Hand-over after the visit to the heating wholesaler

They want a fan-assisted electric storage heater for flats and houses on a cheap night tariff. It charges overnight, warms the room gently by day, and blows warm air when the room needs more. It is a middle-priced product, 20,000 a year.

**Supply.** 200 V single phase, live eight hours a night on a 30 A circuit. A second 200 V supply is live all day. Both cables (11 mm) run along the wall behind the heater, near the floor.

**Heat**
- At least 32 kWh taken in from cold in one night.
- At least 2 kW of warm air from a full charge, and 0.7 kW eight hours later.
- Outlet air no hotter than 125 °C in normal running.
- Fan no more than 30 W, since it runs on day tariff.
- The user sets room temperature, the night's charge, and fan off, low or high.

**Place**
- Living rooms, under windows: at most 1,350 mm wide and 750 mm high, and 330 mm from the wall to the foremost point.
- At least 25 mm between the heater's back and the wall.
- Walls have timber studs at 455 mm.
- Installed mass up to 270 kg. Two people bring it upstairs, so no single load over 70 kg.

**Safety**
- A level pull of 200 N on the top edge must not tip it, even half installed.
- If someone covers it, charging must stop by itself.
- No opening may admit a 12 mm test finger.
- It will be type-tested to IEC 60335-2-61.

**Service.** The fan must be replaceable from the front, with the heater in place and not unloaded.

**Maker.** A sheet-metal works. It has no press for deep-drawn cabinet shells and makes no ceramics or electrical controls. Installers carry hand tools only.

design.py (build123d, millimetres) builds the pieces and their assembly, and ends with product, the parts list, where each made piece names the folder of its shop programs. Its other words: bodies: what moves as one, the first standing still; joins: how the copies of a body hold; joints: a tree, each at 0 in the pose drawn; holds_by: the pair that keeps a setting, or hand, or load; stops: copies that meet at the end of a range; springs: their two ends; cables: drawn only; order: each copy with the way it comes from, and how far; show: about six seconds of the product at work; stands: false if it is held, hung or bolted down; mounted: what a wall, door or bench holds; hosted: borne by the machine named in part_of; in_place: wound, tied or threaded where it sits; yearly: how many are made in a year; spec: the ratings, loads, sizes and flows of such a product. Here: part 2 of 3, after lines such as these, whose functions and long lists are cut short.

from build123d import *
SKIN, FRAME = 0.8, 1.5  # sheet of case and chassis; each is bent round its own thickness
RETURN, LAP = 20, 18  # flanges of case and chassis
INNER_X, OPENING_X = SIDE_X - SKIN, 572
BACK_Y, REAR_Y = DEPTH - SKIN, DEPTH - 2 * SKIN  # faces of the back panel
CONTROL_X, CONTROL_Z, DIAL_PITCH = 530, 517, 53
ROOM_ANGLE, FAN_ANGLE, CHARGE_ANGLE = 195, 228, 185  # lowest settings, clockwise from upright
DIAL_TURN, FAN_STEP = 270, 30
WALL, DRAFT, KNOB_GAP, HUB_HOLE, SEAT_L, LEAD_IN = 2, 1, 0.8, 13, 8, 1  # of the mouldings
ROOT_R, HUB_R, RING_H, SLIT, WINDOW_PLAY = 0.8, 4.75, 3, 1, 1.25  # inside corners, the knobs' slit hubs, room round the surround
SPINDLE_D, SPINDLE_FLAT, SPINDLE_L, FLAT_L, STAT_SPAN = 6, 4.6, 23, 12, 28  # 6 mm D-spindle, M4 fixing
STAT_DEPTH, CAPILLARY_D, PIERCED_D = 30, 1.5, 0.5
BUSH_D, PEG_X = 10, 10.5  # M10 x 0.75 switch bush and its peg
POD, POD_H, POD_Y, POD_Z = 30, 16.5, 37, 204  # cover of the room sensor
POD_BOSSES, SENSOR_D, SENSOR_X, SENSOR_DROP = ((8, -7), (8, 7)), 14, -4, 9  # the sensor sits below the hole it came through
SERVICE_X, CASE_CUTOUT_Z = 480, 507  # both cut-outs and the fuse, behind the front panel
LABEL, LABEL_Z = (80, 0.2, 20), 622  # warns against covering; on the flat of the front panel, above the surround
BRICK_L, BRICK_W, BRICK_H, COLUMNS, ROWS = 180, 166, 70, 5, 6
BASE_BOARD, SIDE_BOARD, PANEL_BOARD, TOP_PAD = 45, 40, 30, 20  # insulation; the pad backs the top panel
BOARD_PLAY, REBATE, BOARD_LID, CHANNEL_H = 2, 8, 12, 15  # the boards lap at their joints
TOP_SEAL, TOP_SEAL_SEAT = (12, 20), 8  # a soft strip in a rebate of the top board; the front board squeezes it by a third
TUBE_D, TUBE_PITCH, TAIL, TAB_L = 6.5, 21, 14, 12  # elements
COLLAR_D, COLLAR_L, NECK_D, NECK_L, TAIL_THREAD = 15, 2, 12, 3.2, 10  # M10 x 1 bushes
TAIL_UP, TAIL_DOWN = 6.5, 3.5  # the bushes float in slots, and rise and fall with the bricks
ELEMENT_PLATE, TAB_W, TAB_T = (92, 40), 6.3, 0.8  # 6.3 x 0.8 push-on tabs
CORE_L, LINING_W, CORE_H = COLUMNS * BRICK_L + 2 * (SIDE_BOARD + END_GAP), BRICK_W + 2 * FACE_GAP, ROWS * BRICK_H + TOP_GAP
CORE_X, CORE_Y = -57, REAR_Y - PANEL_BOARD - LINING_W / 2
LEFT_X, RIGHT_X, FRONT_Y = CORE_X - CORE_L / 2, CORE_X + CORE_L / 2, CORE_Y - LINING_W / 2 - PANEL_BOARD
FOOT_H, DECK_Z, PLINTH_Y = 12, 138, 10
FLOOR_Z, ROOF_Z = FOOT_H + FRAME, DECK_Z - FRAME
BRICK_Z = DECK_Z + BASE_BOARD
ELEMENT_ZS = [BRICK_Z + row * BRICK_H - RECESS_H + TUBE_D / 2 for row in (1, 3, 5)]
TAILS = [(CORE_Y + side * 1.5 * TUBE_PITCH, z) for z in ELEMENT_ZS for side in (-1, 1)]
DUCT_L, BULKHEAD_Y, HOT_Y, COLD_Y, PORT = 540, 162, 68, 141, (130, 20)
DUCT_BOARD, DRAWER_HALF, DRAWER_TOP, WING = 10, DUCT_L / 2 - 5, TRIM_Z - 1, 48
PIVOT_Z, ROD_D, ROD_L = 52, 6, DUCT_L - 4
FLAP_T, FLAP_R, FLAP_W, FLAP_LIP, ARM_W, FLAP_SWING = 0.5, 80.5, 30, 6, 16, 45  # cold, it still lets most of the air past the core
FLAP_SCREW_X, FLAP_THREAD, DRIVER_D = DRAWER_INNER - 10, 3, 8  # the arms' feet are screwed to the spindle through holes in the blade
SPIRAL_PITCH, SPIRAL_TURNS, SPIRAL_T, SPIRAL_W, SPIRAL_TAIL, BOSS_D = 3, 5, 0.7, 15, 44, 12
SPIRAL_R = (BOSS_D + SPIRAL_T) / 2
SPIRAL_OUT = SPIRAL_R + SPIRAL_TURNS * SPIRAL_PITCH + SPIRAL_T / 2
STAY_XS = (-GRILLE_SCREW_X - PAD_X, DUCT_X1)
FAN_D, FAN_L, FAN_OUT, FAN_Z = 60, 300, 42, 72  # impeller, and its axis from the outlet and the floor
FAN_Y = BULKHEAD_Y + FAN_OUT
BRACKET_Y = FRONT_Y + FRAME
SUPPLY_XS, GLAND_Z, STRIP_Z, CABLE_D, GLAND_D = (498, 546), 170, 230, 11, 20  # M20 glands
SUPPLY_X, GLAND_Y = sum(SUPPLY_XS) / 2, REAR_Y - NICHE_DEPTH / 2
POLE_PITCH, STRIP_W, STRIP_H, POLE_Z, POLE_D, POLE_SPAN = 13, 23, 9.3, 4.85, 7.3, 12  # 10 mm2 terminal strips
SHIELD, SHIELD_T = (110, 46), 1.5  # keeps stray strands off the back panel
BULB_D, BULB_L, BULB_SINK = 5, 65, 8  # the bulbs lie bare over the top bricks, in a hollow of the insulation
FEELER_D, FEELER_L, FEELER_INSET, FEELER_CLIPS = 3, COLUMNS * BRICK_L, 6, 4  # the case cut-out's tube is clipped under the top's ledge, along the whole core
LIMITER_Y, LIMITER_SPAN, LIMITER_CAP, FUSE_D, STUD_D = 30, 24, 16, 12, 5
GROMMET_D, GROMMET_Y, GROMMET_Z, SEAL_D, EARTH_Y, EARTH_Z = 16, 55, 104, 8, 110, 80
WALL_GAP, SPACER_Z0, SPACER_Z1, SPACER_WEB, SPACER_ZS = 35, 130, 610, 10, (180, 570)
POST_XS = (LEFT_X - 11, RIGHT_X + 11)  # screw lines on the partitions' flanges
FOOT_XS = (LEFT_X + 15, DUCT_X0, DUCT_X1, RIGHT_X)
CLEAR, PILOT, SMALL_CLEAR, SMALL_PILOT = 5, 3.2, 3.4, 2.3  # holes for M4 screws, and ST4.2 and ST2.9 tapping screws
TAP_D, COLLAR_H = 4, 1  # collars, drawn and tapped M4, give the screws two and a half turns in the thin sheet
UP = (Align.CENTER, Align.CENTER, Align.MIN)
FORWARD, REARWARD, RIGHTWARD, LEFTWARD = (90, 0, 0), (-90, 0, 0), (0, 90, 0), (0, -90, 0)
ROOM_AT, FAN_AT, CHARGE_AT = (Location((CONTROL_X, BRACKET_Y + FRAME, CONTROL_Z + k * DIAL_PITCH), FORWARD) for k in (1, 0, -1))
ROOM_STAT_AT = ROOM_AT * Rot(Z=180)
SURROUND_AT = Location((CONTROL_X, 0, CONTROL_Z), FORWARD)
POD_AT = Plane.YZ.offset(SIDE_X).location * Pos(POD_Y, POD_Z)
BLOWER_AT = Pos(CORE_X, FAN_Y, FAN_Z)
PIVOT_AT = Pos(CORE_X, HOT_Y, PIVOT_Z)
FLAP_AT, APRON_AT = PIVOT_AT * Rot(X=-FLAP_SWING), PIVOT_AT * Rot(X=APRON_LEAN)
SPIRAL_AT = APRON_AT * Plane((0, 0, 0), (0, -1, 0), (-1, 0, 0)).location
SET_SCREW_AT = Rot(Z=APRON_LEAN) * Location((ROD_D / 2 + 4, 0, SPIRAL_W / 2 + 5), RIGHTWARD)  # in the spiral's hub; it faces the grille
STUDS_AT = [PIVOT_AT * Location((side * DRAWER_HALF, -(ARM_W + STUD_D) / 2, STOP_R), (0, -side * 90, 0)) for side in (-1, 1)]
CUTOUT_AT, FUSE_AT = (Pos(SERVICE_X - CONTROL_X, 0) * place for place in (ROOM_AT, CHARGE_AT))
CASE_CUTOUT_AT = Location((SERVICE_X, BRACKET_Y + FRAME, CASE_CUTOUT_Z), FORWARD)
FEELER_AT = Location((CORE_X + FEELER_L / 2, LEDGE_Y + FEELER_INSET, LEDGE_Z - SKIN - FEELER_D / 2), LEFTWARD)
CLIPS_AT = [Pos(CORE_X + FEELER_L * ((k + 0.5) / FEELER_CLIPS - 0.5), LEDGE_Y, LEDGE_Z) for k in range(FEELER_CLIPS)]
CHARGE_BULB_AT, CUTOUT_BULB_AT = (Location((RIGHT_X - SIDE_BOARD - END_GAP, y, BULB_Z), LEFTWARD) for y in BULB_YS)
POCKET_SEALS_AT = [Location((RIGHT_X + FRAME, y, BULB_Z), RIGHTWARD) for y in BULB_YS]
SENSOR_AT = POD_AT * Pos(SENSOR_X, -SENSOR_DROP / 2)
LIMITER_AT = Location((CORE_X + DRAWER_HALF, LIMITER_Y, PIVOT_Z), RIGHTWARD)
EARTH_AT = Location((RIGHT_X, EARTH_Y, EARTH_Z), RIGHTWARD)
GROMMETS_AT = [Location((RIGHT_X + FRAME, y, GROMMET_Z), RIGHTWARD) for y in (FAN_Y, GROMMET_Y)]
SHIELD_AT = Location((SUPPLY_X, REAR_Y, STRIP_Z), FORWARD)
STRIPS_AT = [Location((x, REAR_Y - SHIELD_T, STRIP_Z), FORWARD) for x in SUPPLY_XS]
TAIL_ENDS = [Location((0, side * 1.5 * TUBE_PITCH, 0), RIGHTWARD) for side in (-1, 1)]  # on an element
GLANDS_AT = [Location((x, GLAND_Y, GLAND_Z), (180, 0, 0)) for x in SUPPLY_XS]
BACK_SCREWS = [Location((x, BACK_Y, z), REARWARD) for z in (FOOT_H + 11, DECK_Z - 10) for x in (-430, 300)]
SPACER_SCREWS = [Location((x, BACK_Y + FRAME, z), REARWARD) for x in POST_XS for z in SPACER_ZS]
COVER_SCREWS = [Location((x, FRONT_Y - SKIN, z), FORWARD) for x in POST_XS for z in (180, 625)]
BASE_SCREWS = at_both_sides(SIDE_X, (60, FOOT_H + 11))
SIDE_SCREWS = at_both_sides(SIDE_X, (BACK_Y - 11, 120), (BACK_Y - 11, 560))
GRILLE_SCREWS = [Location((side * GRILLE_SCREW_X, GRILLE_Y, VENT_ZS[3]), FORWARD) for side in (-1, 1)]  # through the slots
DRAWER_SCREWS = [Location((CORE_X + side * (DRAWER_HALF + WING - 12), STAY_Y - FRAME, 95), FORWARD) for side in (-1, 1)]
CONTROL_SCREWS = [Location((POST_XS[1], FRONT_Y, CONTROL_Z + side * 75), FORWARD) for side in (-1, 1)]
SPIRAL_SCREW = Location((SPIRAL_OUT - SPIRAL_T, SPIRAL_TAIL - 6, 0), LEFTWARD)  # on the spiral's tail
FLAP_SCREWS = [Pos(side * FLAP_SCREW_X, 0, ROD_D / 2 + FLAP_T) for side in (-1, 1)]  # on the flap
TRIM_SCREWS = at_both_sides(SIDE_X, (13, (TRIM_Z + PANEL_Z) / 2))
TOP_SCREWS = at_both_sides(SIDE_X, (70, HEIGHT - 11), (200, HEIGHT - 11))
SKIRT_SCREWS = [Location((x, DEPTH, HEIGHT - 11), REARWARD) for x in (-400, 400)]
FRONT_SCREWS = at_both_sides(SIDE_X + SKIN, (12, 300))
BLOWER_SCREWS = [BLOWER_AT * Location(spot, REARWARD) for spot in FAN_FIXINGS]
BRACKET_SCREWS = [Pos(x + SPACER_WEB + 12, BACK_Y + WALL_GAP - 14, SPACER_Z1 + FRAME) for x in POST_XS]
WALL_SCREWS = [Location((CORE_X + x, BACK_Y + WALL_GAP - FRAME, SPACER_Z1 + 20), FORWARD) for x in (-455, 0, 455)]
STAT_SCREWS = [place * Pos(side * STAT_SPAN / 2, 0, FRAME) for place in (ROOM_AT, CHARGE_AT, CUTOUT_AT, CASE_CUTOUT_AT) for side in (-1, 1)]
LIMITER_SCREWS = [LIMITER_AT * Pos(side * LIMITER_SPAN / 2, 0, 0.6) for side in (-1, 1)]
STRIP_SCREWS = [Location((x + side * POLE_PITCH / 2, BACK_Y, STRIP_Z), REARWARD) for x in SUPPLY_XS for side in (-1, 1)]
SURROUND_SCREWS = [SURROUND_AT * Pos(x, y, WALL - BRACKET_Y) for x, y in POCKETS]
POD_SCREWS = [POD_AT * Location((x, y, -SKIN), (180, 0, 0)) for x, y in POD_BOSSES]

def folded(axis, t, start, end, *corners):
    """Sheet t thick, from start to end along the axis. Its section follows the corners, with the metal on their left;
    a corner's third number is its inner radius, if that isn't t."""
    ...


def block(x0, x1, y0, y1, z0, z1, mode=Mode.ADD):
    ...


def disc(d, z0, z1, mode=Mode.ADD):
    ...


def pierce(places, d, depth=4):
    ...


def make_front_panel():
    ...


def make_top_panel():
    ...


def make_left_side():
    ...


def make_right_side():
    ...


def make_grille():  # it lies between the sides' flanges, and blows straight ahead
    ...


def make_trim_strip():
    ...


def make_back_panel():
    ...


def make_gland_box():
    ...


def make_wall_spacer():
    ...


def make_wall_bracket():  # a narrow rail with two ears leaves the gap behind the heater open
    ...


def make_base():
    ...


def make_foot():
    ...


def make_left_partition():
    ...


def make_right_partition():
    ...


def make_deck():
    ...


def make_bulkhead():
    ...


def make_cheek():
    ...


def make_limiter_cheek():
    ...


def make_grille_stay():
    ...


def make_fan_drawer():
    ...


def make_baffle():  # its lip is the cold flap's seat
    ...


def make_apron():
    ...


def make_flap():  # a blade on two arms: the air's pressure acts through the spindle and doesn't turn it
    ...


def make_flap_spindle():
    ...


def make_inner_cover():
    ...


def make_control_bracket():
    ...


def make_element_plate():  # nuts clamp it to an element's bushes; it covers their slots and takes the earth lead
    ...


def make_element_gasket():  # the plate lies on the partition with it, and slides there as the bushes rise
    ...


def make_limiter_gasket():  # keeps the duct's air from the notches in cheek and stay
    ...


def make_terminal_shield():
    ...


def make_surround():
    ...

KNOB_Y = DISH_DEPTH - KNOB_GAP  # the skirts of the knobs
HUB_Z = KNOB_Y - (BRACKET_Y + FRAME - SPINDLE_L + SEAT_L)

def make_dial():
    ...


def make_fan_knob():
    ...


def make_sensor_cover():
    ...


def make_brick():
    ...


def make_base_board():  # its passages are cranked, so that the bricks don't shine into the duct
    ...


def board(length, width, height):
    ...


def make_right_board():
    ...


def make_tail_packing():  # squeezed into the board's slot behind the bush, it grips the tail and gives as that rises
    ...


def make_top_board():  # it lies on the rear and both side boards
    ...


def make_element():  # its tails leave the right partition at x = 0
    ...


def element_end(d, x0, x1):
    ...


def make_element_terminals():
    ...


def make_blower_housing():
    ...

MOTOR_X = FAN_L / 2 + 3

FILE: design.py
MOTOR_TABS = [(MOTOR_X + 46, y, -28) for y in (-10, 0, 10)]  # neutral, low, high

def make_blower_motor():
    with BuildPart() as motor:
        with Locations(Rot(RIGHTWARD)):
            disc(24, MOTOR_X, MOTOR_X + 40)
        block(MOTOR_X + 12, MOTOR_X + 28, -30, 30, -36, 22)  # laminations
        block(MOTOR_X + 2, MOTOR_X + 38, -17, 17, -41, -16)  # coil
        for x, y, z in MOTOR_TABS:
            block(x - 8, x, y - 3.15, y + 3.15, z - 0.4, z + 0.4)
        pierce([Location((MOTOR_X, 0, 0), RIGHTWARD)], 5.06, 36)
    return motor.part


def make_blower_impeller():
    half = FAN_L / 2
    with BuildPart() as impeller:
        with BuildSketch(Plane.YZ):
            with PolarLocations(FAN_D / 2 - 4, 24):
                Rectangle(8, 0.6, rotation=-35)
        extrude(amount=half, both=True)
        with Locations(Rot(RIGHTWARD)):
            for x in (-half, 0, half):
                disc(FAN_D, x - 0.5, x + 0.5)
            disc(5, -half - 6, -half)
            disc(5, half, MOTOR_X + 35)
    return impeller.part


def make_spiral():
    with BuildPart() as spiral:
        with BuildSketch():
            with BuildLine():
                for k in range(2 * SPIRAL_TURNS):
                    CenterArc((k % 2 * SPIRAL_PITCH / 2, 0), SPIRAL_R + k * SPIRAL_PITCH / 2, k % 2 * 180, 180)
            trace(line_width=SPIRAL_T)
            with Locations((SPIRAL_OUT, 0)):
                Rectangle(SPIRAL_T, SPIRAL_TAIL, align=(Align.MAX, Align.MIN))
            with Locations((SPIRAL_R + SPIRAL_T / 2, 0)):
                Rectangle(2.5, SPIRAL_T, align=(Align.MAX, Align.CENTER))  # staked into the hub
        extrude(amount=SPIRAL_W / 2, both=True)
        pierce([SPIRAL_SCREW], SMALL_CLEAR)
    return spiral.part


def make_spiral_hub():  # its set screw lets the maker set the temperature
    with BuildPart() as hub:
        disc(BOSS_D, -SPIRAL_W / 2, SPIRAL_W / 2 + 10)
        Hole(ROD_D / 2 + 0.05)
        block(SPIRAL_R + SPIRAL_T / 2 - 2.5, BOSS_D, -SPIRAL_T / 2, SPIRAL_T / 2, -SPIRAL_W / 2, SPIRAL_W / 2, Mode.SUBTRACT)
        pierce([SET_SCREW_AT], 3, 5)
    return hub.part


def make_thermostat_plate():
    with BuildPart() as plate:
        block(-22, 22, -12, 12, -2, 0)
        Hole(SPINDLE_D / 2 + 0.05)
        with GridLocations(STAT_SPAN, 0, 2, 1):
            Hole(2)
    return plate.part


STAT_TABS = [(x, -28, -21) for x in (-10, 10)]


def make_thermostat_body():
    with BuildPart() as body:
        block(-22, 22, -18, 18, 3 - STAT_DEPTH, -2)
        fillet(body.edges().filter_by(Axis.Z), 3)
        disc(24, -STAT_DEPTH, 3 - STAT_DEPTH)  # diaphragm
        for x, y, z in STAT_TABS:
            block(x - 4, x + 4, y, y + 10, z - 0.5, z + 0.5)
            with Locations((x, y + 4.5, z)):
                disc(7, -3, 0)  # terminal screw
        with GridLocations(STAT_SPAN / 2, 0, 3, 1):
            Hole(SPINDLE_D / 2 + 0.05, 6)
    return body.part


def capillary(thermostat, bulb, *corners):
    """The soft tube from a thermostat's diaphragm to its bulb."""
    start = (thermostat * Pos(0, 0, -STAT_DEPTH)).position
    with BuildPart() as tube:
        with BuildLine() as path:
            FilletPolyline(start, *corners, bulb, radius=8)
        with BuildSketch(Plane(start, z_dir=(0, 1, 0))):
            Circle(CAPILLARY_D / 2)
        sweep(path=path.line)
    return tube.part

def make_room_capillary():
    bulb, x, y, z = (SENSOR_AT * Pos(0, SENSOR_DROP / 2)).position, INNER_X - 15, BRACKET_Y + STAT_DEPTH + 14, ROOM_AT.position.Z
    return capillary(ROOM_AT, bulb, (CONTROL_X, y, z), (x, y, z), (x, y, bulb.Z), (x, bulb.Y, bulb.Z))


def core_capillary(thermostat, bulb):
    (x, _, z), end = thermostat.position, bulb.position
    return capillary(thermostat, end, (x, end.Y, z), (x, end.Y, end.Z))


def make_case_capillary():
    end, x, y = FEELER_AT.position, RIGHT_X + 10, BRACKET_Y + STAT_DEPTH + 14
    return capillary(CASE_CUTOUT_AT, end, (SERVICE_X, y, CASE_CUTOUT_Z), (x, y, CASE_CUTOUT_Z), (x, y, end.Z), (x, end.Y, end.Z))


def make_edge_clip():  # its jaws grip the ledge's edge; the tube snaps into the cradle behind them, which presses it on the sheet
    jaw, cradle, y = 0.1 - SKIN, 0.2 - SKIN - FEELER_D, FEELER_INSET
    return folded(Axis.X, 0.3, -6, 6, (y + 4, cradle - 0.3), (y + 2.6, cradle + 0.6), (y + 1.2, cradle), (y - 1.2, cradle), (y - 2.7, jaw), (-0.5, jaw), (-0.5, 0), (y + 2, 0))


def make_spindle():
    with BuildPart() as spindle:
        disc(SPINDLE_D, -5.9, SPINDLE_L)
        chamfer(spindle.edges().group_by(Axis.Z)[-1], 0.5)
        block(-3, 3, SPINDLE_FLAT - SPINDLE_D / 2, 3, SPINDLE_L - FLAT_L, SPINDLE_L, Mode.SUBTRACT)
    return spindle.part


SWITCH_TABS = [(x, 0, -22) for x in (-9, 0, 9)]  # common, low, high


def make_switch_body():
    with BuildPart() as body:
        disc(26, -14.5, 0)
        disc(BUSH_D, 0, 8)
        with Locations((PEG_X, 0)):
            disc(2.8, 0, 1.5)
        for x, y, z in SWITCH_TABS:
            block(x - 0.4, x + 0.4, -2.4, 2.4, z, -14.5)
        disc(SPINDLE_D + 0.1, -6, 8, Mode.SUBTRACT)
    return body.part


LIMITER_TABS = [(x, 0, 20) for x in (-6, 6)]


def make_limiter():
    with BuildPart() as limiter:
        with BuildSketch():
            SlotCenterToCenter(LIMITER_SPAN, 8)
            with GridLocations(LIMITER_SPAN, 0, 2, 1):
                Circle(SMALL_CLEAR / 2, mode=Mode.SUBTRACT)
        extrude(amount=0.6)
        disc(LIMITER_CAP, -6, 2)  # stands in the air stream
        disc(15, 2, 11)
        for x, y, z in LIMITER_TABS:
            block(x - 0.4, x + 0.4, -3.15, 3.15, 11, z)
    return limiter.part

FUSE_TABS = [(x, 0, -33) for x in (-3, 3)]


def make_fuse_holder():
    with BuildPart() as holder:
        disc(15, FRAME, FRAME + 3)
        disc(12, FRAME + 3, FRAME + 10)  # cap
        disc(FUSE_D, -9, FRAME)
        disc(10.5, -26, -9)
        for x, y, z in FUSE_TABS:
            block(x - 0.25, x + 0.25, -2.4, 2.4, z, -26)
    return holder.part


def make_strip_housing():
    with BuildPart() as housing:
        Box(3 * POLE_PITCH - 1, STRIP_W, STRIP_H, align=UP)
        with GridLocations(POLE_PITCH, POLE_SPAN, 3, 2):
            disc(8.5, STRIP_H, 20)
            disc(6.9, POLE_Z, 20, Mode.SUBTRACT)
        pierce([Location((k * POLE_PITCH, 0, POLE_Z), FORWARD) for k in (-1, 0, 1)], POLE_D, STRIP_W)
        with GridLocations(POLE_PITCH, 0, 2, 1):
            Hole(2.05)
    return housing.part


def make_strip_clamp():
    with BuildPart() as clamp:
        with GridLocations(0, POLE_SPAN, 1, 2):
            disc(4, POLE_Z, 16)
            disc(6.4, 16, 18.5)
        with Locations(Location((0, 0, POLE_Z), FORWARD)):
            disc(POLE_D, 2 - STRIP_W / 2, STRIP_W / 2 - 2)
            Hole(2.5, STRIP_W)
    return clamp.part


def make_gland():
    with BuildPart() as gland:
        with BuildSketch():
            RegularPolygon(12.5, 6, major_radius=False)
        extrude(amount=17)
        disc(24, 17, 27)
        fillet(gland.edges().group_by(Axis.Z)[-1], 5)
        disc(GLAND_D, -8, 0)
        Hole(CABLE_D / 2)
    return gland.part


def make_grommet(hole, bore):
    with BuildPart() as grommet:
        disc(1.3 * hole, 0, 2)
        disc(hole, -FRAME, 0)
        disc(1.3 * hole, -FRAME - 2, -FRAME)
        Hole(bore / 2)
    return grommet.part


PALM, BARREL_AT = 1.7, (18, 0, 2.75)


def make_ring_terminal():
    with BuildPart() as ring:
        disc(9.5, 0, PALM)
        block(0, 10.5, -2.5, 2.5, 0, PALM)
        Hole(2.65)
        with Locations(Location(BARREL_AT, LEFTWARD)):
            disc(5.5, 0, 8)
            disc(3.8, 0, 8, Mode.SUBTRACT)
    return ring.part


def sleeve(bore, d, height):
    with BuildPart() as ring:
        disc(d, 0, height)
        Hole(bore / 2)
    return ring.part


def toothed_washer(bore, d, t):
    with BuildPart() as washer:
        add(sleeve(bore, d, t))
        with PolarLocations(d / 2, 10):
            Box(d / 4, d / 10, 4 * t, mode=Mode.SUBTRACT)
    return washer.part


def pin(d, length):
    with BuildPart() as rod:
        disc(d, 0, length)
    return rod.part


def nut(d, flats, height):
    with BuildPart() as hexagon:
        with BuildSketch():
            RegularPolygon(flats / 2, 6, major_radius=False)
            Circle(d / 2, mode=Mode.SUBTRACT)
        extrude(amount=height)
    return hexagon.part


def pan_screw(d, length, head, height, point=0):
    with BuildPart() as screw:
        disc(head, 0, height)
        fillet(screw.edges().group_by(Axis.Z)[-1], height / 2)
        disc(d, point - length, 0)
        if point:
            with Locations((0, 0, -length)):
                Cone(d / 10, d / 2, point, align=UP)
        with Locations((0, 0, height)), PolarLocations(0, 2, angular_range=180):
            Box(d, d / 5, height, mode=Mode.SUBTRACT)  # cross recess
    return screw.part


def tapping(d, length):
    return pan_screw(d, length, 1.9 * d, 0.83 * d, 0.8 * d)


def bonding(plain):  # a captive washer bites through the coat and earths the panel
    with BuildPart() as screw:
        with Locations((0, 0, 0.5)):
            add(plain)
        add(toothed_washer(3.8, 8, 0.5))
    return screw.part


def make_set_screw():
    with BuildPart() as screw:
        disc(3, -4, 0)
        with BuildSketch():
            RegularPolygon(0.75, 6, major_radius=False)
        extrude(amount=-2, mode=Mode.SUBTRACT)
    return screw.part


def make_stop_nut():
    with BuildPart() as stop_nut:
        add(nut(3, 5.5, 2.4))
        add(sleeve(3, 5.2, 4))
    return stop_nut.part


ELEMENTS_AT = [Pos(RIGHT_X, CORE_Y, z) for z in ELEMENT_ZS]
RING_AT = EARTH_AT * Location((0, 0, FRAME), (0, 0, 180))
NUT_SEATS = [place * end * Pos(Z=NECK_L + TAB_T) for place in ELEMENTS_AT for end in TAIL_ENDS]

if __name__ == "__main__":
    foot, spacer, brick, element = make_foot(), make_wall_spacer(), make_brick(), make_element()
    dial, spindle, stat_plate, stat_body = make_dial(), make_spindle(), make_thermostat_plate(), make_thermostat_body()
    strip_housing, strip_clamp, gland, stud = make_strip_housing(), make_strip_clamp(), make_gland(), pin(STUD_D, 12)
    board_l, beads, pins = CORE_L - 2 * BOARD_PLAY, element_end(6, TAIL - 4, TAIL), make_element_terminals()
    screw, small_screw, locknut = tapping(4.2, 9.5), tapping(2.9, 9.5), nut(GLAND_D, 26, 6)
    bonding_screw, case_screw, bonding_case_screw = bonding(tapping(4.2, 10)), pan_screw(TAP_D, 8, 8, 3.1), bonding(pan_screw(TAP_D, 8.5, 8, 3.1))
    stay, bulb, grommet, element_plate = make_grille_stay(), pin(BULB_D, BULB_L), make_grommet(GROMMET_D, 12), make_element_plate()
    packing, gasket, clip, button = make_tail_packing(), make_element_gasket(), make_edge_clip(), Pos(0, 0, -6) * pin(SPINDLE_D, 16)
    knob_seat = Pos(0, 0, BRACKET_Y + FRAME - KNOB_Y)
    assembly = Compound(children=[
        Location() * make_base(),  # Base-1
        *[Pos(x, 0, 0) * foot for x in FOOT_XS],  # Foot
        Location() * make_bulkhead(),  # Bulkhead-1
        *[Pos(x, 0, 0) * stay for x in STAY_XS],  # Grille stay
        Location() * make_cheek(),  # Cheek-1
        Location() * make_limiter_cheek(),  # Limiter cheek-1
        Pos(CORE_X, (PLINTH_Y + BULKHEAD_Y) / 2, FLOOR_Z) * board(DUCT_L - BOARD_PLAY, BULKHEAD_Y - PLINTH_Y - BOARD_PLAY, DUCT_BOARD),  # Duct insulation-1
        Location() * make_fan_drawer(),  # Fan drawer-1
        *[place * bonding_screw for place in DRAWER_SCREWS],  # Drawer screw
        Location() * make_baffle(),  # Baffle-1
        APRON_AT * make_apron(),  # Apron-1
        *[place * stud for place in STUDS_AT],  # Stop stud
        FLAP_AT * make_flap(),  # Flap-1
        FLAP_AT * make_flap_spindle(),  # Flap spindle-1
        *[FLAP_AT * place * pan_screw(FLAP_THREAD, 6, 5.6, 2.4) for place in FLAP_SCREWS],  # Flap screw
        SPIRAL_AT * make_spiral(),  # Bimetal spiral-1
        SPIRAL_AT * make_spiral_hub(),  # Spiral hub-1
        SPIRAL_AT * SET_SCREW_AT * make_set_screw(),  # Hub screw-1
        SPIRAL_AT * SPIRAL_SCREW * tapping(2.9, 6.5),  # Spiral screw-1
        Location() * make_left_partition(),  # Left partition-1
        Location() * make_right_partition(),  # Right partition-1
        Location() * make_deck(),  # Deck-1
        Location() * make_control_bracket(),  # Control bracket-1
        *[place * bonding_screw for place in CONTROL_SCREWS],  # Control screw
        BLOWER_AT * make_blower_housing(),  # Blower housing-1
        BLOWER_AT * make_blower_motor(),  # Blower motor-1
        BLOWER_AT * make_blower_impeller(),  # Blower impeller-1
        *[place * bonding_screw for place in BLOWER_SCREWS],  # Blower screw
        Location() * make_back_panel(),  # Back panel-1
        Location() * make_gland_box(),  # Gland box-1
        *[place * screw for place in BACK_SCREWS],  # Back screw
        *[Pos(x, BACK_Y, 0) * spacer for x in POST_XS],  # Wall spacer
        *[place * screw for place in SPACER_SCREWS],  # Spacer screw
        Location() * make_base_board(),  # Base insulation-1
        Pos(CORE_X, REAR_Y - PANEL_BOARD / 2, BRICK_Z) * board(board_l, PANEL_BOARD, CORE_H),  # Face insulation-1
        Pos(CORE_X, FRONT_Y + PANEL_BOARD / 2, BRICK_Z - REBATE + BOARD_PLAY) * board(board_l, PANEL_BOARD, CORE_H + PANEL_BOARD + REBATE - 2 * BOARD_PLAY),  # Front insulation-1
        Pos(LEFT_X + SIDE_BOARD / 2, CORE_Y, BRICK_Z) * board(SIDE_BOARD, LINING_W, CORE_H),  # Left insulation-1
        Location() * make_right_board(),  # Right insulation-1
        Location() * make_top_board(),  # Top insulation-1
        Pos(CORE_X, FRONT_Y + PANEL_BOARD + TOP_SEAL_SEAT - TOP_SEAL[0] / 2, BRICK_Z + CORE_H) * board(board_l, *TOP_SEAL),  # Top seal-1
        *[Pos(CORE_X + (COLUMNS // 2 - k) * BRICK_L, CORE_Y, BRICK_Z + row * BRICK_H) * brick for row in range(ROWS) for k in range(COLUMNS)],  # Brick
        *[place * element for place in ELEMENTS_AT],  # Heating element
        *[place * beads for place in ELEMENTS_AT],  # Element insulator
        *[place * pins for place in ELEMENTS_AT],  # Element terminal
        *[place * end * packing for place in ELEMENTS_AT for end in TAIL_ENDS],  # Tail packing
        *[place * Location((FRAME, 0, 0), RIGHTWARD) * gasket for place in ELEMENTS_AT],  # Element gasket
        *[place * element_plate for place in ELEMENTS_AT],  # Element plate
        *[place * toothed_washer(10.5, 18, 0.9) for place in NUT_SEATS],  # Element lock washer
        *[place * Pos(Z=0.9) * nut(TAIL_THREAD, 14, 3) for place in NUT_SEATS],  # Element nut
        Location() * make_inner_cover(),  # Inner cover-1
        *[place * screw for place in COVER_SCREWS],  # Cover screw
        ROOM_STAT_AT * stat_plate,  # Room thermostat plate-1
        ROOM_STAT_AT * stat_body,  # Room thermostat body-1
        ROOM_AT * Rot(Z=-ROOM_ANGLE) * spindle,  # Room thermostat spindle-1
        Location() * make_room_capillary(),  # Room thermostat capillary-1
        SENSOR_AT * pin(SENSOR_D, POD_H - 2 * WALL),  # Room thermostat bulb-1
        CHARGE_AT * stat_plate,  # Charge thermostat plate-1
        CHARGE_AT * stat_body,  # Charge thermostat body-1
        CHARGE_AT * Rot(Z=-CHARGE_ANGLE) * spindle,  # Charge thermostat spindle-1
        Location() * core_capillary(CHARGE_AT, CHARGE_BULB_AT),  # Charge thermostat capillary-1
        CHARGE_BULB_AT * bulb,  # Charge thermostat bulb-1
        CUTOUT_AT * stat_plate,  # Cut-out plate-1
        CUTOUT_AT * stat_body,  # Cut-out body-1
        CUTOUT_AT * button,  # Cut-out button-1
        Location() * core_capillary(CUTOUT_AT, CUTOUT_BULB_AT),  # Cut-out capillary-1
        CUTOUT_BULB_AT * bulb,  # Cut-out bulb-1
        CASE_CUTOUT_AT * stat_plate,  # Case cut-out plate-1
        CASE_CUTOUT_AT * stat_body,  # Case cut-out body-1
        CASE_CUTOUT_AT * button,  # Case cut-out button-1
        Location() * make_case_capillary(),  # Case cut-out capillary-1
        FEELER_AT * pin(FEELER_D, FEELER_L),  # Case cut-out tube-1
        *[place * clip for place in CLIPS_AT],  # Edge clip
        *[place * make_grommet(SEAL_D, PIERCED_D) for place in POCKET_SEALS_AT],  # Pocket seal
        *[place * pan_screw(4, 6, 8, 3.1) for place in STAT_SCREWS],  # Thermostat screw
        FAN_AT * make_switch_body(),  # Fan switch body-1
        FAN_AT * Rot(Z=-FAN_ANGLE) * spindle,  # Fan switch spindle-1
        FAN_AT * Pos(0, 0, FRAME) * nut(BUSH_D, 12, 2),  # Fan switch nut-1
        FUSE_AT * make_fuse_holder(),  # Fan fuse-1
        FUSE_AT * Pos(0, 0, -2) * nut(FUSE_D, 14, 2),  # Fuse nut-1
        LIMITER_AT * make_limiter(),  # Outlet limiter-1
        *[place * tapping(2.9, 6.5) for place in LIMITER_SCREWS],  # Limiter screw
        LIMITER_AT * make_limiter_gasket(),  # Limiter gasket-1
        SHIELD_AT * make_terminal_shield(),  # Terminal shield-1
        *[place * strip_housing for place in STRIPS_AT],  # Terminal strip housing
        *[place * Pos(k * POLE_PITCH, 0) * strip_clamp for place in STRIPS_AT for k in (-1, 0, 1)],  # Terminal strip clamp
        *[place * pan_screw(3, 20, 5.6, 2.4) for place in STRIP_SCREWS],  # Strip screw
        *[place * Location((0, 0, -SKIN - SHIELD_T - STRIP_H), (180, 0, 0)) * make_stop_nut() for place in STRIP_SCREWS],  # Strip nut
        *[place * gland for place in GLANDS_AT],  # Cable gland
        *[place * Pos(0, 0, -SKIN - 6) * locknut for place in GLANDS_AT],  # Gland locknut
        *[place * grommet for place in GROMMETS_AT],  # Grommet
        EARTH_AT * stud,  # Earth stud-1
        RING_AT * make_ring_terminal(),  # Earth ring terminal-1
        RING_AT * Pos(0, 0, PALM) * toothed_washer(5.3, 10, 0.6),  # Earth lock washer-1
        RING_AT * Pos(0, 0, PALM + 0.6) * nut(STUD_D, 8, 4.7),  # Earth nut-1
        Location() * make_left_side(),  # Left side-1
        Location() * make_right_side(),  # Right side-1
        POD_AT * make_sensor_cover(),  # Sensor cover-1
        *[place * small_screw for place in POD_SCREWS],  # Sensor screw
        *[place * bonding_screw for place in BASE_SCREWS],  # Base screw

        *[place * case_screw for place in SIDE_SCREWS],  # Side screw
        Location() * make_grille(),  # Grille-1
        Location() * make_trim_strip(),  # Trim strip-1
        *[place * bonding_screw for place in GRILLE_SCREWS],  # Grille screw
        *[place * bonding_case_screw for place in TRIM_SCREWS],  # Trim screw
        Location() * make_top_panel(),  # Top panel-1
        *[place * bonding_case_screw for place in TOP_SCREWS],  # Top screw
        *[place * case_screw for place in SKIRT_SCREWS],  # Skirt screw
        Location() * make_front_panel(),  # Front panel-1
        Pos(CONTROL_X, -LABEL[1] / 2, LABEL_Z) * board(*LABEL),  # Warning label-1
        *[place * bonding_case_screw for place in FRONT_SCREWS],  # Front screw
        SURROUND_AT * make_surround(),  # Surround-1
        *[place * small_screw for place in SURROUND_SCREWS],  # Surround screw
        ROOM_AT * knob_seat * Rot(Z=-ROOM_ANGLE) * dial,  # Dial-1
        CHARGE_AT * knob_seat * Rot(Z=-CHARGE_ANGLE) * dial,  # Dial-2
        FAN_AT * knob_seat * Rot(Z=-FAN_ANGLE) * make_fan_knob(),  # Fan knob-1
        *[place * knob_seat * Pos(0, 0, HUB_Z) * sleeve(2 * HUB_R - 0.2, 2 * HUB_R + 0.8, RING_H) for place in (ROOM_AT, CHARGE_AT, FAN_AT)],  # Knob ring
        Location() * make_wall_bracket(),  # Wall bracket-1
        *[place * screw for place in BRACKET_SCREWS],  # Bracket screw

        *[place * tapping(4.8, 38) for place in WALL_SCREWS],  # Wall screw
    ])


def lead(place, point, way):
    """A terminal, and the way in which its wire leaves."""
    return (place * Pos(point)).position, Vector(way).transform(Plane(place).reverse_transform, is_direction=True)


def wire(d, finish, start, *rest):
    *bends, (end, way) = rest
    return {"d": d, "finish": finish, "through": [["frame", list(p), list(w)] for p, w in (start, *bends, (end, -Vector(way)))]}


def pole(strip, number, side):
    return lead(STRIPS_AT[strip], ((number - 1) * POLE_PITCH, side * 7, POLE_Z), (0, side, 0))


PX, NX, PY, NY, PZ, NZ = (1, 0, 0), (-1, 0, 0), (0, 1, 0), (0, -1, 0), (0, 0, 1), (0, 0, -1)
LIVE, NEUTRAL, EARTH = "brown rubber", "blue rubber", "green rubber"
room_tabs, charge_tabs, cutout_tabs, case_tabs = ([lead(place, tab, NY) for tab in STAT_TABS] for place in (ROOM_STAT_AT, CHARGE_AT, CUTOUT_AT, CASE_CUTOUT_AT))
switch_tabs = [lead(FAN_AT, tab, NZ) for tab in SWITCH_TABS]
fuse_tabs = [lead(FUSE_AT, tab, NZ) for tab in FUSE_TABS]
limiter_tabs = [lead(LIMITER_AT * Pos(0, TAB_W / 2, -4), tab, PY) for tab in LIMITER_TABS]  # insulated flag receptacles lead the wires rearward
motor_tabs = [lead(BLOWER_AT, tab, PX) for tab in MOTOR_TABS]
tails = [((RIGHT_X + TAIL + TAB_L, y, z), PX) for y, z in TAILS]
to_motor, to_limiter = ([[(lead(place, (0, y, z), NZ)[0], NX) for z in (15, -15)] for y in (-3, 0, 3)] for place in GROMMETS_AT)
slack = [[((260, FAN_Y + y, 95), NX), ((300, FAN_Y + y, 65), PX), ((350, FAN_Y + y, 45), NZ), ((300, FAN_Y + y, 25), NX)] for y in (-4, 0, 4)]
limiter_slack = [[((330, y, 100), NX), ((280, y, 80), NZ), ((330, y, 62), PX), ((395, y, 44), NZ), ((330, y + 20, 25), NX), ((255, y + 20, z), NX), ((224, 55, z), NY)]
                 for y, z in ((GROMMET_Y - 3, PIVOT_Z + 6), (GROMMET_Y + 3, PIVOT_Z - 6))]
MAIN, BRANCH, SIGNAL = 4.2, 2.8, 2.4  # silicone wire of 4, 1.5 and 0.75 mm2
GAP_Y, CORES_Z = BACK_Y + WALL_GAP / 2, GLAND_Z + 12
harness = [  # the wires end in crimped lugs, insulated receptacles and ferrules, and are tied in looms; these aren't drawn
    # two supply cables, each from its own breaker in the house, come along the wall and rise into the niche; and their cores
    *[wire(CABLE_D, "grey rubber", ((SUPPLY_XS[0] - 90, GAP_Y, z), PX), ((x - 50, GAP_Y, z), PX), ((x, GAP_Y, z + 50), PZ), ((x, GLAND_Y, GLAND_Z - 27), PZ), ((x, GLAND_Y, CORES_Z), NZ))
      for x, z in zip(SUPPLY_XS, (18, 6))],
    *[wire(MAIN, colour, ((x + 4 * (n - 1), GLAND_Y, CORES_Z), PZ), pole(k, n, -1)) for k, x in enumerate(SUPPLY_XS) for n, colour in enumerate((LIVE, NEUTRAL, EARTH))],
    # charging, 25.5 A: thermostat, core cut-out, case cut-out, three elements in parallel
    wire(MAIN, LIVE, pole(0, 0, 1), ((515, 150, 350), NY), charge_tabs[0]),
    wire(MAIN, LIVE, charge_tabs[1], ((545, 75, 410), PY), ((505, 105, 470), PZ), ((494, 64, 532), NY), cutout_tabs[1]),
    wire(MAIN, LIVE, cutout_tabs[0], ((470, 64, 532), PY), ((484, 84, 505), NZ), ((491, 62, 470), NY), case_tabs[1]),
    *[wire(BRANCH, LIVE, case_tabs[0], ((469, 64, 468), PY), ((492, 94 - 4 * n, tail[0][2] + (20, 20, -30)[n]), (NZ, NZ, PZ)[n]), tail) for n, tail in enumerate(tails[::2])],
    *[wire(BRANCH, NEUTRAL, pole(0, 1, 1), ((500, 225, 275), NY), tail) for tail in tails[1::2]],
    # fan, 0.2 A: fuse, outlet limiter, room thermostat, switch, two speeds of the motor; slack loops to limiter and motor let the drawer out
    wire(BRANCH, LIVE, pole(1, 0, 1), ((520, 130, 420), PZ), fuse_tabs[1]),
    wire(SIGNAL, LIVE, fuse_tabs[0], ((500, 75, 400), NZ), ((490, 60, 150), NZ), *to_limiter[0], *limiter_slack[0], limiter_tabs[0]),
    wire(SIGNAL, LIVE, room_tabs[0], ((555, 90, 620), NZ), ((555, 90, 200), NZ), *to_limiter[2], *limiter_slack[1], limiter_tabs[1]),
    wire(SIGNAL, LIVE, room_tabs[1], ((512, 76, 590), NZ), switch_tabs[0]),
    *[wire(SIGNAL, LIVE, switch_tabs[n], ((545 + 4 * n, 110, 470), NZ), ((505, 185, 140), NZ), *to_motor[n], *slack[n], motor_tabs[n]) for n in (1, 2)],
    wire(SIGNAL, NEUTRAL, pole(1, 1, 1), ((545, 205, 250), NZ), ((500, 190, 140), NZ), *to_motor[0], *slack[0], motor_tabs[0]),
    # earth
    *[wire(BRANCH, EARTH, pole(0, 2, 1), ((512, 215, 275), NY), ((RIGHT_X + NECK_L + TAB_L, CORE_Y, z + ELEMENT_PLATE[1] / 2 + 4), PX)) for z in ELEMENT_ZS],
    *[wire(d, EARTH, pole(k, 2, 1), ((x + 15, 195, 245), NZ), ((485, 120, 150), NY), lead(RING_AT, BARREL_AT, PX)) for k, (x, d) in enumerate(zip(SUPPLY_XS, (MAIN, BRANCH)))],
]


def copies(name, count):
    return [f"{name}-{k + 1}" for k in range(count)]


def put(names, way, travel=60):
    return {"put": names.split(", ") if isinstance(names, str) else names, "from": way, "travel": travel}


def from_both_sides(name, count):
    return [put(copies(name, count)[:count // 2], NX), put(copies(name, count)[count // 2:], PX)]


def course(row):
    """One row of bricks, laid from the right; an element follows on every second, and its slots are packed."""
    steps = [put(f"Brick-{row * COLUMNS + k + 1}", NY, 260) for k in range(COLUMNS)]
    unit = [f"{name}-{row // 2 + 1}" for name in ("Heating element", "Element insulator", "Element terminal")]
    return steps + [{"put": unit, "path": [[0, 0, TAIL_UP - 1], [-SIDE_BOARD - TAIL - TAB_L - 1, 0, 0], [0, 0, 15], [0, -260, 0]]},
                    {"put": copies("Tail packing", 6)[row:row + 2], "in_place": "wound"}] * (row % 2 == 0)


def made(material, finish, *names):
    return {name: {"folder": name.lower().replace(" ", "_"), "material": material, "finish": finish} for name in names}


def bought(name, material, finish, grams, **more):
    return {"bought": name, "material": material, "finish": finish, "grams": grams, **more}


def thread(male, d, pitch, z0, z1, x=0):
    return {"male": male, "d": d, "pitch": pitch, "from": [x, 0, z0], "to": [x, 0, z1]}


def thermostat(name, sold_as, handle="spindle", sensor="bulb"):
    return {f"{name} plate": bought(sold_as, "zinc steel", "zinc steel", 13, threads=[thread(False, 4, 0.7, 0, -2, side * STAT_SPAN / 2) for side in (-1, 1)]),
            f"{name} body": bought(sold_as, "steatite ceramic", "white ceramic", 52),
            f"{name} {handle}": bought(sold_as, "zinc steel", "zinc steel", 5),
            f"{name} capillary": bought(sold_as, "stainless steel", "stainless steel", 3, flexible=True),  # soft tube, bent by hand; its spare coil is left off
            f"{name} {sensor}": bought(sold_as, "stainless steel", "stainless steel", 10)}


def control(name, place, turn, fixed, moving):
    return {"name": name, "type": "hinge", "on": "frame", "moves": name, "at": list(place.position), "axis": PY, "range": [0, turn], "holds_by": [fixed, moving]}


BLOWER = "cross-flow blower 60 x 300, two-speed shaded-pole motor 200 V 22 W, impedance protected"
ELEMENT = "tubular heating element 200 V 1700 W, 6.5 mm, alloy 800 sheath, four passes, M10 x 1 bushes"
SPIRAL = "thermostatic bimetal spiral 15 x 0.7 on a hub, 0.95 degrees a kelvin"
SWITCH = "rotary switch, 3 positions with detents, 250 V 2 A, M10 bush"
STRIP = "mains screw terminals, 3 ways, 10 mm2, 450 V 57 A"
BACKED = "insulating board 40 mm, 15 of vermiculite on 25 of microporous silica"
GLAND = "cable gland M20 x 1.5, cable 7 to 13 mm, nylon, IP68"
SLOPE = Plane(APRON_AT)
BRICKS = copies("Brick", ROWS * COLUMNS)
KNOBS = [["Dial-1", "Knob ring-1", "Room thermostat spindle-1"], ["Dial-2", "Knob ring-2", "Charge thermostat spindle-1"], ["Fan knob-1", "Knob ring-3", "Fan switch spindle-1"]]

product = {
    "name": "Fan-assisted storage heater",
    "yearly": 20000,
    "pieces": {
        **made("steel DC01", "#e9e7e0 paint", "Front panel", "Top panel", "Left side", "Right side"),
        **made("steel DC01", "#50535c paint", "Grille"),
        **made("steel DC01", "#46372f paint", "Trim strip"),
        **made("galvanised steel DX51D", "zinc steel", "Base", "Foot", "Bulkhead", "Left partition", "Right partition",
               "Grille stay", "Control bracket", "Element plate", "Back panel", "Gland box", "Inner cover", "Wall spacer", "Wall bracket"),
        **made("galvanised steel DX51D", "aluminised steel", "Deck", "Cheek", "Limiter cheek", "Fan drawer", "Baffle", "Apron", "Flap"),
        **made("felt", "#e8e6e0 felt", "Element gasket", "Limiter gasket"),
        **made("mild steel S235", "steel", "Flap spindle"),
        **made("PC V0", "black plastic", "Terminal shield"),
        **made("PC V0", "#e4e1d8 plastic", "Surround"),
        **made("PC V0", "#efebe4 plastic", "Dial", "Fan knob", "Sensor cover"),
        "Brick": bought("storage brick 180 x 166 x 70, magnesia and iron oxide", "magnesite ceramic", "#5a463e ceramic", 6000),
        "Base insulation": bought("base board 45 mm, two pressed vermiculite halves that enclose all air passages, backed with 10 of microporous silica", "vermiculite ceramic", "#c9b48e ceramic", 4200),
        "Duct insulation": bought("calcium silicate insulating board 10 mm", "calcium silicate ceramic", "#d8d8d4 ceramic", 250),
        "Left insulation": bought(BACKED, "vermiculite ceramic", "#c9b48e ceramic", 1100),
        "Right insulation": bought(f"{BACKED}, slotted", "vermiculite ceramic", "#c9b48e ceramic", 1100),
        "Face insulation": bought("microporous insulating panel 30 mm in glass cloth", "silica ceramic", "#d8d8d4 ceramic", 3100),
        "Front insulation": bought("microporous insulating panel 30 mm in glass cloth, tall", "silica ceramic", "#d8d8d4 ceramic", 3350),
        "Top insulation": bought("microporous insulating panel 50 mm, rebated, with sensor pockets", "silica ceramic", "#d8d8d4 ceramic", 2500),
        "Top seal": bought("needled silica felt strip 20 x 12, soft, 64 kg/m3, 1000 C", "felt", "#e8e6e0 felt", 15),
        "Tail packing": bought("needled silica felt tape 38 x 3, soft, 1000 C", "felt", "#e8e6e0 felt", 1.6),  # wound round the cold end and tamped into the slot
        "Heating element": bought(ELEMENT, "stainless steel alloy 800", "stainless steel", 600, threads=[
            {"male": True, "d": TAIL_THREAD, "pitch": 1, "from": [NECK_L, end.position.Y, 0], "to": [TAIL - 4, end.position.Y, 0]} for end in TAIL_ENDS]),
        "Element nut": bought("thin nut M10x1, hexagon 14, 3 thick, steel", "zinc steel", "zinc steel", 2, threads=[thread(False, TAIL_THREAD, 1, 0, 3)]),
        "Element lock washer": bought("toothed lock washer DIN 6797 A, M10", "spring steel", "zinc steel", 1),
        "Element insulator": bought(ELEMENT, "ceramic", "white ceramic", 1),
        "Element terminal": bought(ELEMENT, "steel, nickel-plated", "steel", 1),
        "Blower housing": bought(BLOWER, "zinc steel", "zinc steel", 480),
        "Blower motor": bought(BLOWER, "electrical steel", "grey steel", 600),
        "Blower impeller": bought(BLOWER, "aluminium", "aluminium", 140),
        "Bimetal spiral": bought(SPIRAL, "nickel-iron bimetal", "steel", 39),
        "Spiral hub": bought(SPIRAL, "brass", "brass", 17, threads=[{"male": False, "d": 3, "pitch": 0.5, "from": list((SET_SCREW_AT * Pos(Z=-1)).position), "to": list((SET_SCREW_AT * Pos(Z=-4)).position)}]),
        "Hub screw": {"bought": "ISO4026 M3x4"},
        "Flap screw": {"bought": "ISO7045 M3x6"},
        **thermostat("Room thermostat", "capillary thermostat 5-30 C, 250 V 16 A, coiled air sensor, screw terminals"),
        **thermostat("Charge thermostat", "gas-filled capillary thermostat 150-675 C, 250 V 30 A, screw terminals"),
        **thermostat("Cut-out", "gas-filled capillary thermal cut-out 730 C, manual reset, 250 V 30 A, screw terminals", "button"),
        # a covered case stops the charge: the tube answers to its hottest stretch, and is at about 80 C in normal use
        **thermostat("Case cut-out", "capillary thermal cut-out 120 C, senses along 900 mm, manual reset, 250 V 30 A, screw terminals", "button", "tube"),
        "Edge clip": bought("spring clip, push-on, for a 3 mm capillary at the edge of 0.8 mm sheet", "spring steel", "blackened steel", 0.6, flexible=True),
        "Knob ring": bought("knob compression ring, spring clip for a 9.5 mm hub", "spring steel", "blackened steel", 0.4, flexible=True),  # split; drawn closed
        "Fan switch body": bought(SWITCH, "pa6", "black plastic", 10, threads=[thread(True, BUSH_D, 0.75, 0.5, 8)]),
        "Fan switch spindle": bought(SWITCH, "zinc steel", "zinc steel", 6),
        "Fan switch nut": bought("thin panel nut M10x0.75, hexagon 12, 2 thick, brass", "brass", "nickel plated", 1, threads=[thread(False, BUSH_D, 0.75, 0, 2)]),
        "Fan fuse": bought("panel fuse holder M12 with fuse 5 x 20, T 500 mA 250 V", "bakelite", "black plastic", 8, threads=[thread(True, FUSE_D, 1, FRAME, -9)]),
        "Fuse nut": bought("thin panel nut M12x1, hexagon 14, 2 thick, brass", "brass", "nickel plated", 1, threads=[thread(False, FUSE_D, 1, 0, 2)]),
        "Outlet limiter": bought("half-inch disc thermostat with air-stream cap, opens at 130 C, 250 V 10 A", "phenolic", "black plastic", 6),  # stops the fan if the flap sticks
        "Terminal strip housing": bought(STRIP, "pa6", "white plastic", 9.2),
        "Terminal strip clamp": bought(STRIP, "brass", "brass", 5.1),
        "Cable gland": bought(GLAND, "pa6", "light grey plastic", 13, threads=[thread(True, GLAND_D, 1.5, 0, -8)]),
        "Gland locknut": bought("locknut M20 x 1.5, nylon", "pa6", "light grey plastic", 2, threads=[thread(False, GLAND_D, 1.5, 0, 6)]),
        "Grommet": bought("silicone grommet for a 16 mm hole, 16 x 12, 1.5 mm panel", "silicone", "black rubber", 1.4),
        "Pocket seal": bought("blind silicone grommet for an 8 mm hole, pierced and slit", "silicone", "black rubber", 0.6),  # a knife cut lets it over a capillary, which it grips to keep the bulb home
        "Earth ring terminal": bought("bare ring terminal 6 mm2, M5", "copper, tinned", "tin", 2.2),
        "Earth lock washer": bought("toothed lock washer DIN 6797 A, M5", "spring steel", "zinc steel", 0.3),
        "Earth nut": {"bought": "ISO4032 M5"},
        "Warning label": bought("printed aluminium label 80 x 20 x 0.2, DO NOT COVER, self-adhesive, 150 C", "aluminium", "aluminium", 0.9),
        **{name: {"bought": "STUD M5x12"} for name in ("Earth stud", "Stop stud")},
        **{f"{name} screw": bought("tapping screw 4.2 x 9.5 with captive toothed washer", "zinc steel", "zinc steel", 2.2, threads=[thread(True, 4.2, -1.4, 0, -9.5)])
           for name in ("Blower", "Base", "Drawer", "Control")},
        "Grille screw": bought("tapping screw 4.2 x 9.5 with captive toothed washer, black", "zinc steel", "blackened steel", 2.2, threads=[thread(True, 4.2, -1.4, 0, -9.5)]),
        **{f"{name} screw": bought("pan head screw M4 x 8 with captive toothed washer", "zinc steel", "zinc steel", 2, threads=[thread(True, TAP_D, 0.7, 0, -8)]) for name in ("Trim", "Top", "Front")},
        **{f"{name} screw": {"bought": "ISO7045 M4x8"} for name in ("Side", "Skirt")},
        **{f"{name} screw": {"bought": "TAPPING 4.2x9.5"} for name in ("Back", "Spacer", "Cover", "Bracket")},
        **{f"{name} screw": {"bought": "TAPPING 2.9x9.5"} for name in ("Sensor", "Surround")},
        **{f"{name} screw": {"bought": "TAPPING 2.9x6.5"} for name in ("Limiter", "Spiral")},
        "Strip screw": {"bought": "ISO7045 M3x20"},
        "Strip nut": {"bought": "ISO10511 M3"},
        "Wall screw": {"bought": "TAPPING 4.8x38", "hosted": True},
        "Thermostat screw": {"bought": "ISO7045 M4x6"},
    },
    "bodies": {
        "frame": ["Base-1"],
        **dict(zip(("room dial", "charge dial", "fan knob"), KNOBS)),
        "impeller": ["Blower impeller-1"],
        "flap": ["Flap-1", "Flap spindle-1", *copies("Flap screw", 2), "Spiral hub-1", "Hub screw-1"],
    },
    "joins": [
        # spot welds
        *[[name, "Base-1", "weld"] for name in (*copies("Foot", 4), "Bulkhead-1", "Cheek-1", "Limiter cheek-1", *copies("Grille stay", 2), "Left partition-1", "Right partition-1")],
        *[[name, "Deck-1", "weld"] for name in ("Bulkhead-1", "Cheek-1", "Limiter cheek-1", *copies("Grille stay", 2), "Left partition-1", "Right partition-1")],
        ["Baffle-1", "Fan drawer-1", "weld"], ["Apron-1", "Fan drawer-1", "weld"], ["Gland box-1", "Back panel-1", "weld"],
        ["Front insulation-1", "Inner cover-1", "glue"],  # silicate adhesive: the board comes off with its cover
        ["Top seal-1", "Top insulation-1", "glue"], ["Limiter gasket-1", "Fan drawer-1", "glue"],  # the same adhesive
        ["Warning label-1", "Front panel-1", "glue"],  # its own adhesive
        *[join for clip in copies("Edge clip", FEELER_CLIPS) for join in ([clip, "Top panel-1", "clamp"], ["Case cut-out tube-1", clip, "snap"])],
        # the studs are clinched: the sheet flows into a groove under a flush head
        ["Stop stud-1", "Fan drawer-1", "press"], ["Stop stud-2", "Fan drawer-1", "press"], ["Earth stud-1", "Right partition-1", "press"],
        # a knob's slit hub springs onto its spindle, and the ring keeps the grip: no solid press fit; the flat takes the torque
        *[join for knob_copy, ring, shaft in KNOBS for join in ([knob_copy, shaft, "press"], [ring, knob_copy, "clamp"])],
        ["Duct insulation-1", "Base-1", "rests"],
        *[[f"{side} insulation-1", "Base insulation-1", "rests"] for side in ("Left", "Right", "Face")],
        *[["Top insulation-1", f"{side} insulation-1", "rests"] for side in ("Left", "Right", "Face")],
        *[[name, under, "rests"] for name, under in zip(BRICKS, ["Base insulation-1"] * COLUMNS + BRICKS)],
        *[[f"Heating element-{k + 1}", f"Brick-{2 * k * COLUMNS + n + 1}", "rests"] for k in range(3) for n in range(COLUMNS)],
    ],
    "joints": [
        control("room dial", ROOM_AT, DIAL_TURN, "Room thermostat body-1", "Room thermostat spindle-1"),
        control("charge dial", CHARGE_AT, DIAL_TURN, "Charge thermostat body-1", "Charge thermostat spindle-1"),
        control("fan knob", FAN_AT, 2 * FAN_STEP, "Fan switch body-1", "Fan switch spindle-1"),
        {"name": "impeller", "type": "hinge", "on": "frame", "moves": "impeller", "at": [CORE_X, FAN_Y, FAN_Z], "axis": NX},
        {"name": "flap", "type": "hinge", "on": "frame", "moves": "flap", "at": list(PIVOT_AT.position), "axis": PX, "range": [0, FLAP_SWING], "holds_by": "load"},
    ],
    "stops": [{"joint": "flap", "at": 0, "between": ["Flap-1", "Baffle-1"]}, {"joint": "flap", "at": FLAP_SWING, "between": ["Flap-1", "Stop stud-1"]}],
    # the spiral is slack at 60 C and presses the flap on the baffle when colder; the mixed air lifts it at 77 C and shuts the hot ports at 110 C
    "springs": [{"copy": "Bimetal spiral-1", "from": ["frame", list((SPIRAL_AT * SPIRAL_SCREW).position)], "to": ["flap", list((SPIRAL_AT * Pos(BOSS_D / 2, 0)).position)]}],
    "cables": harness,
    "order": [
        # in the factory: the deck is spot welded before the partitions shut the bays beside the duct; the hollow feet cover laps, and are welded last
        put("Base-1", PZ), put(["Bulkhead-1", *copies("Grille stay", 2)], PZ, 150), put("Cheek-1, Limiter cheek-1", PZ, 150), put("Deck-1", PZ),

        {"put": ["Left partition-1"], "path": [[-LAP - 1, 0, 0], [0, 0, 150]]},
        {"group": "partition", "steps": [put("Right partition-1", PZ), put("Earth stud-1", NX)]},
        {"put": ["@partition"], "path": [[LAP + 1, 0, 0], [0, 0, 150]]}, put(copies("Foot", 4), NZ), put(copies("Grommet", 2), PX),
        {"group": "back", "steps": [put("Back panel-1", PY), put("Gland box-1", NY)]}, put("@back", PY, 80), put(copies("Back screw", 4), PY),
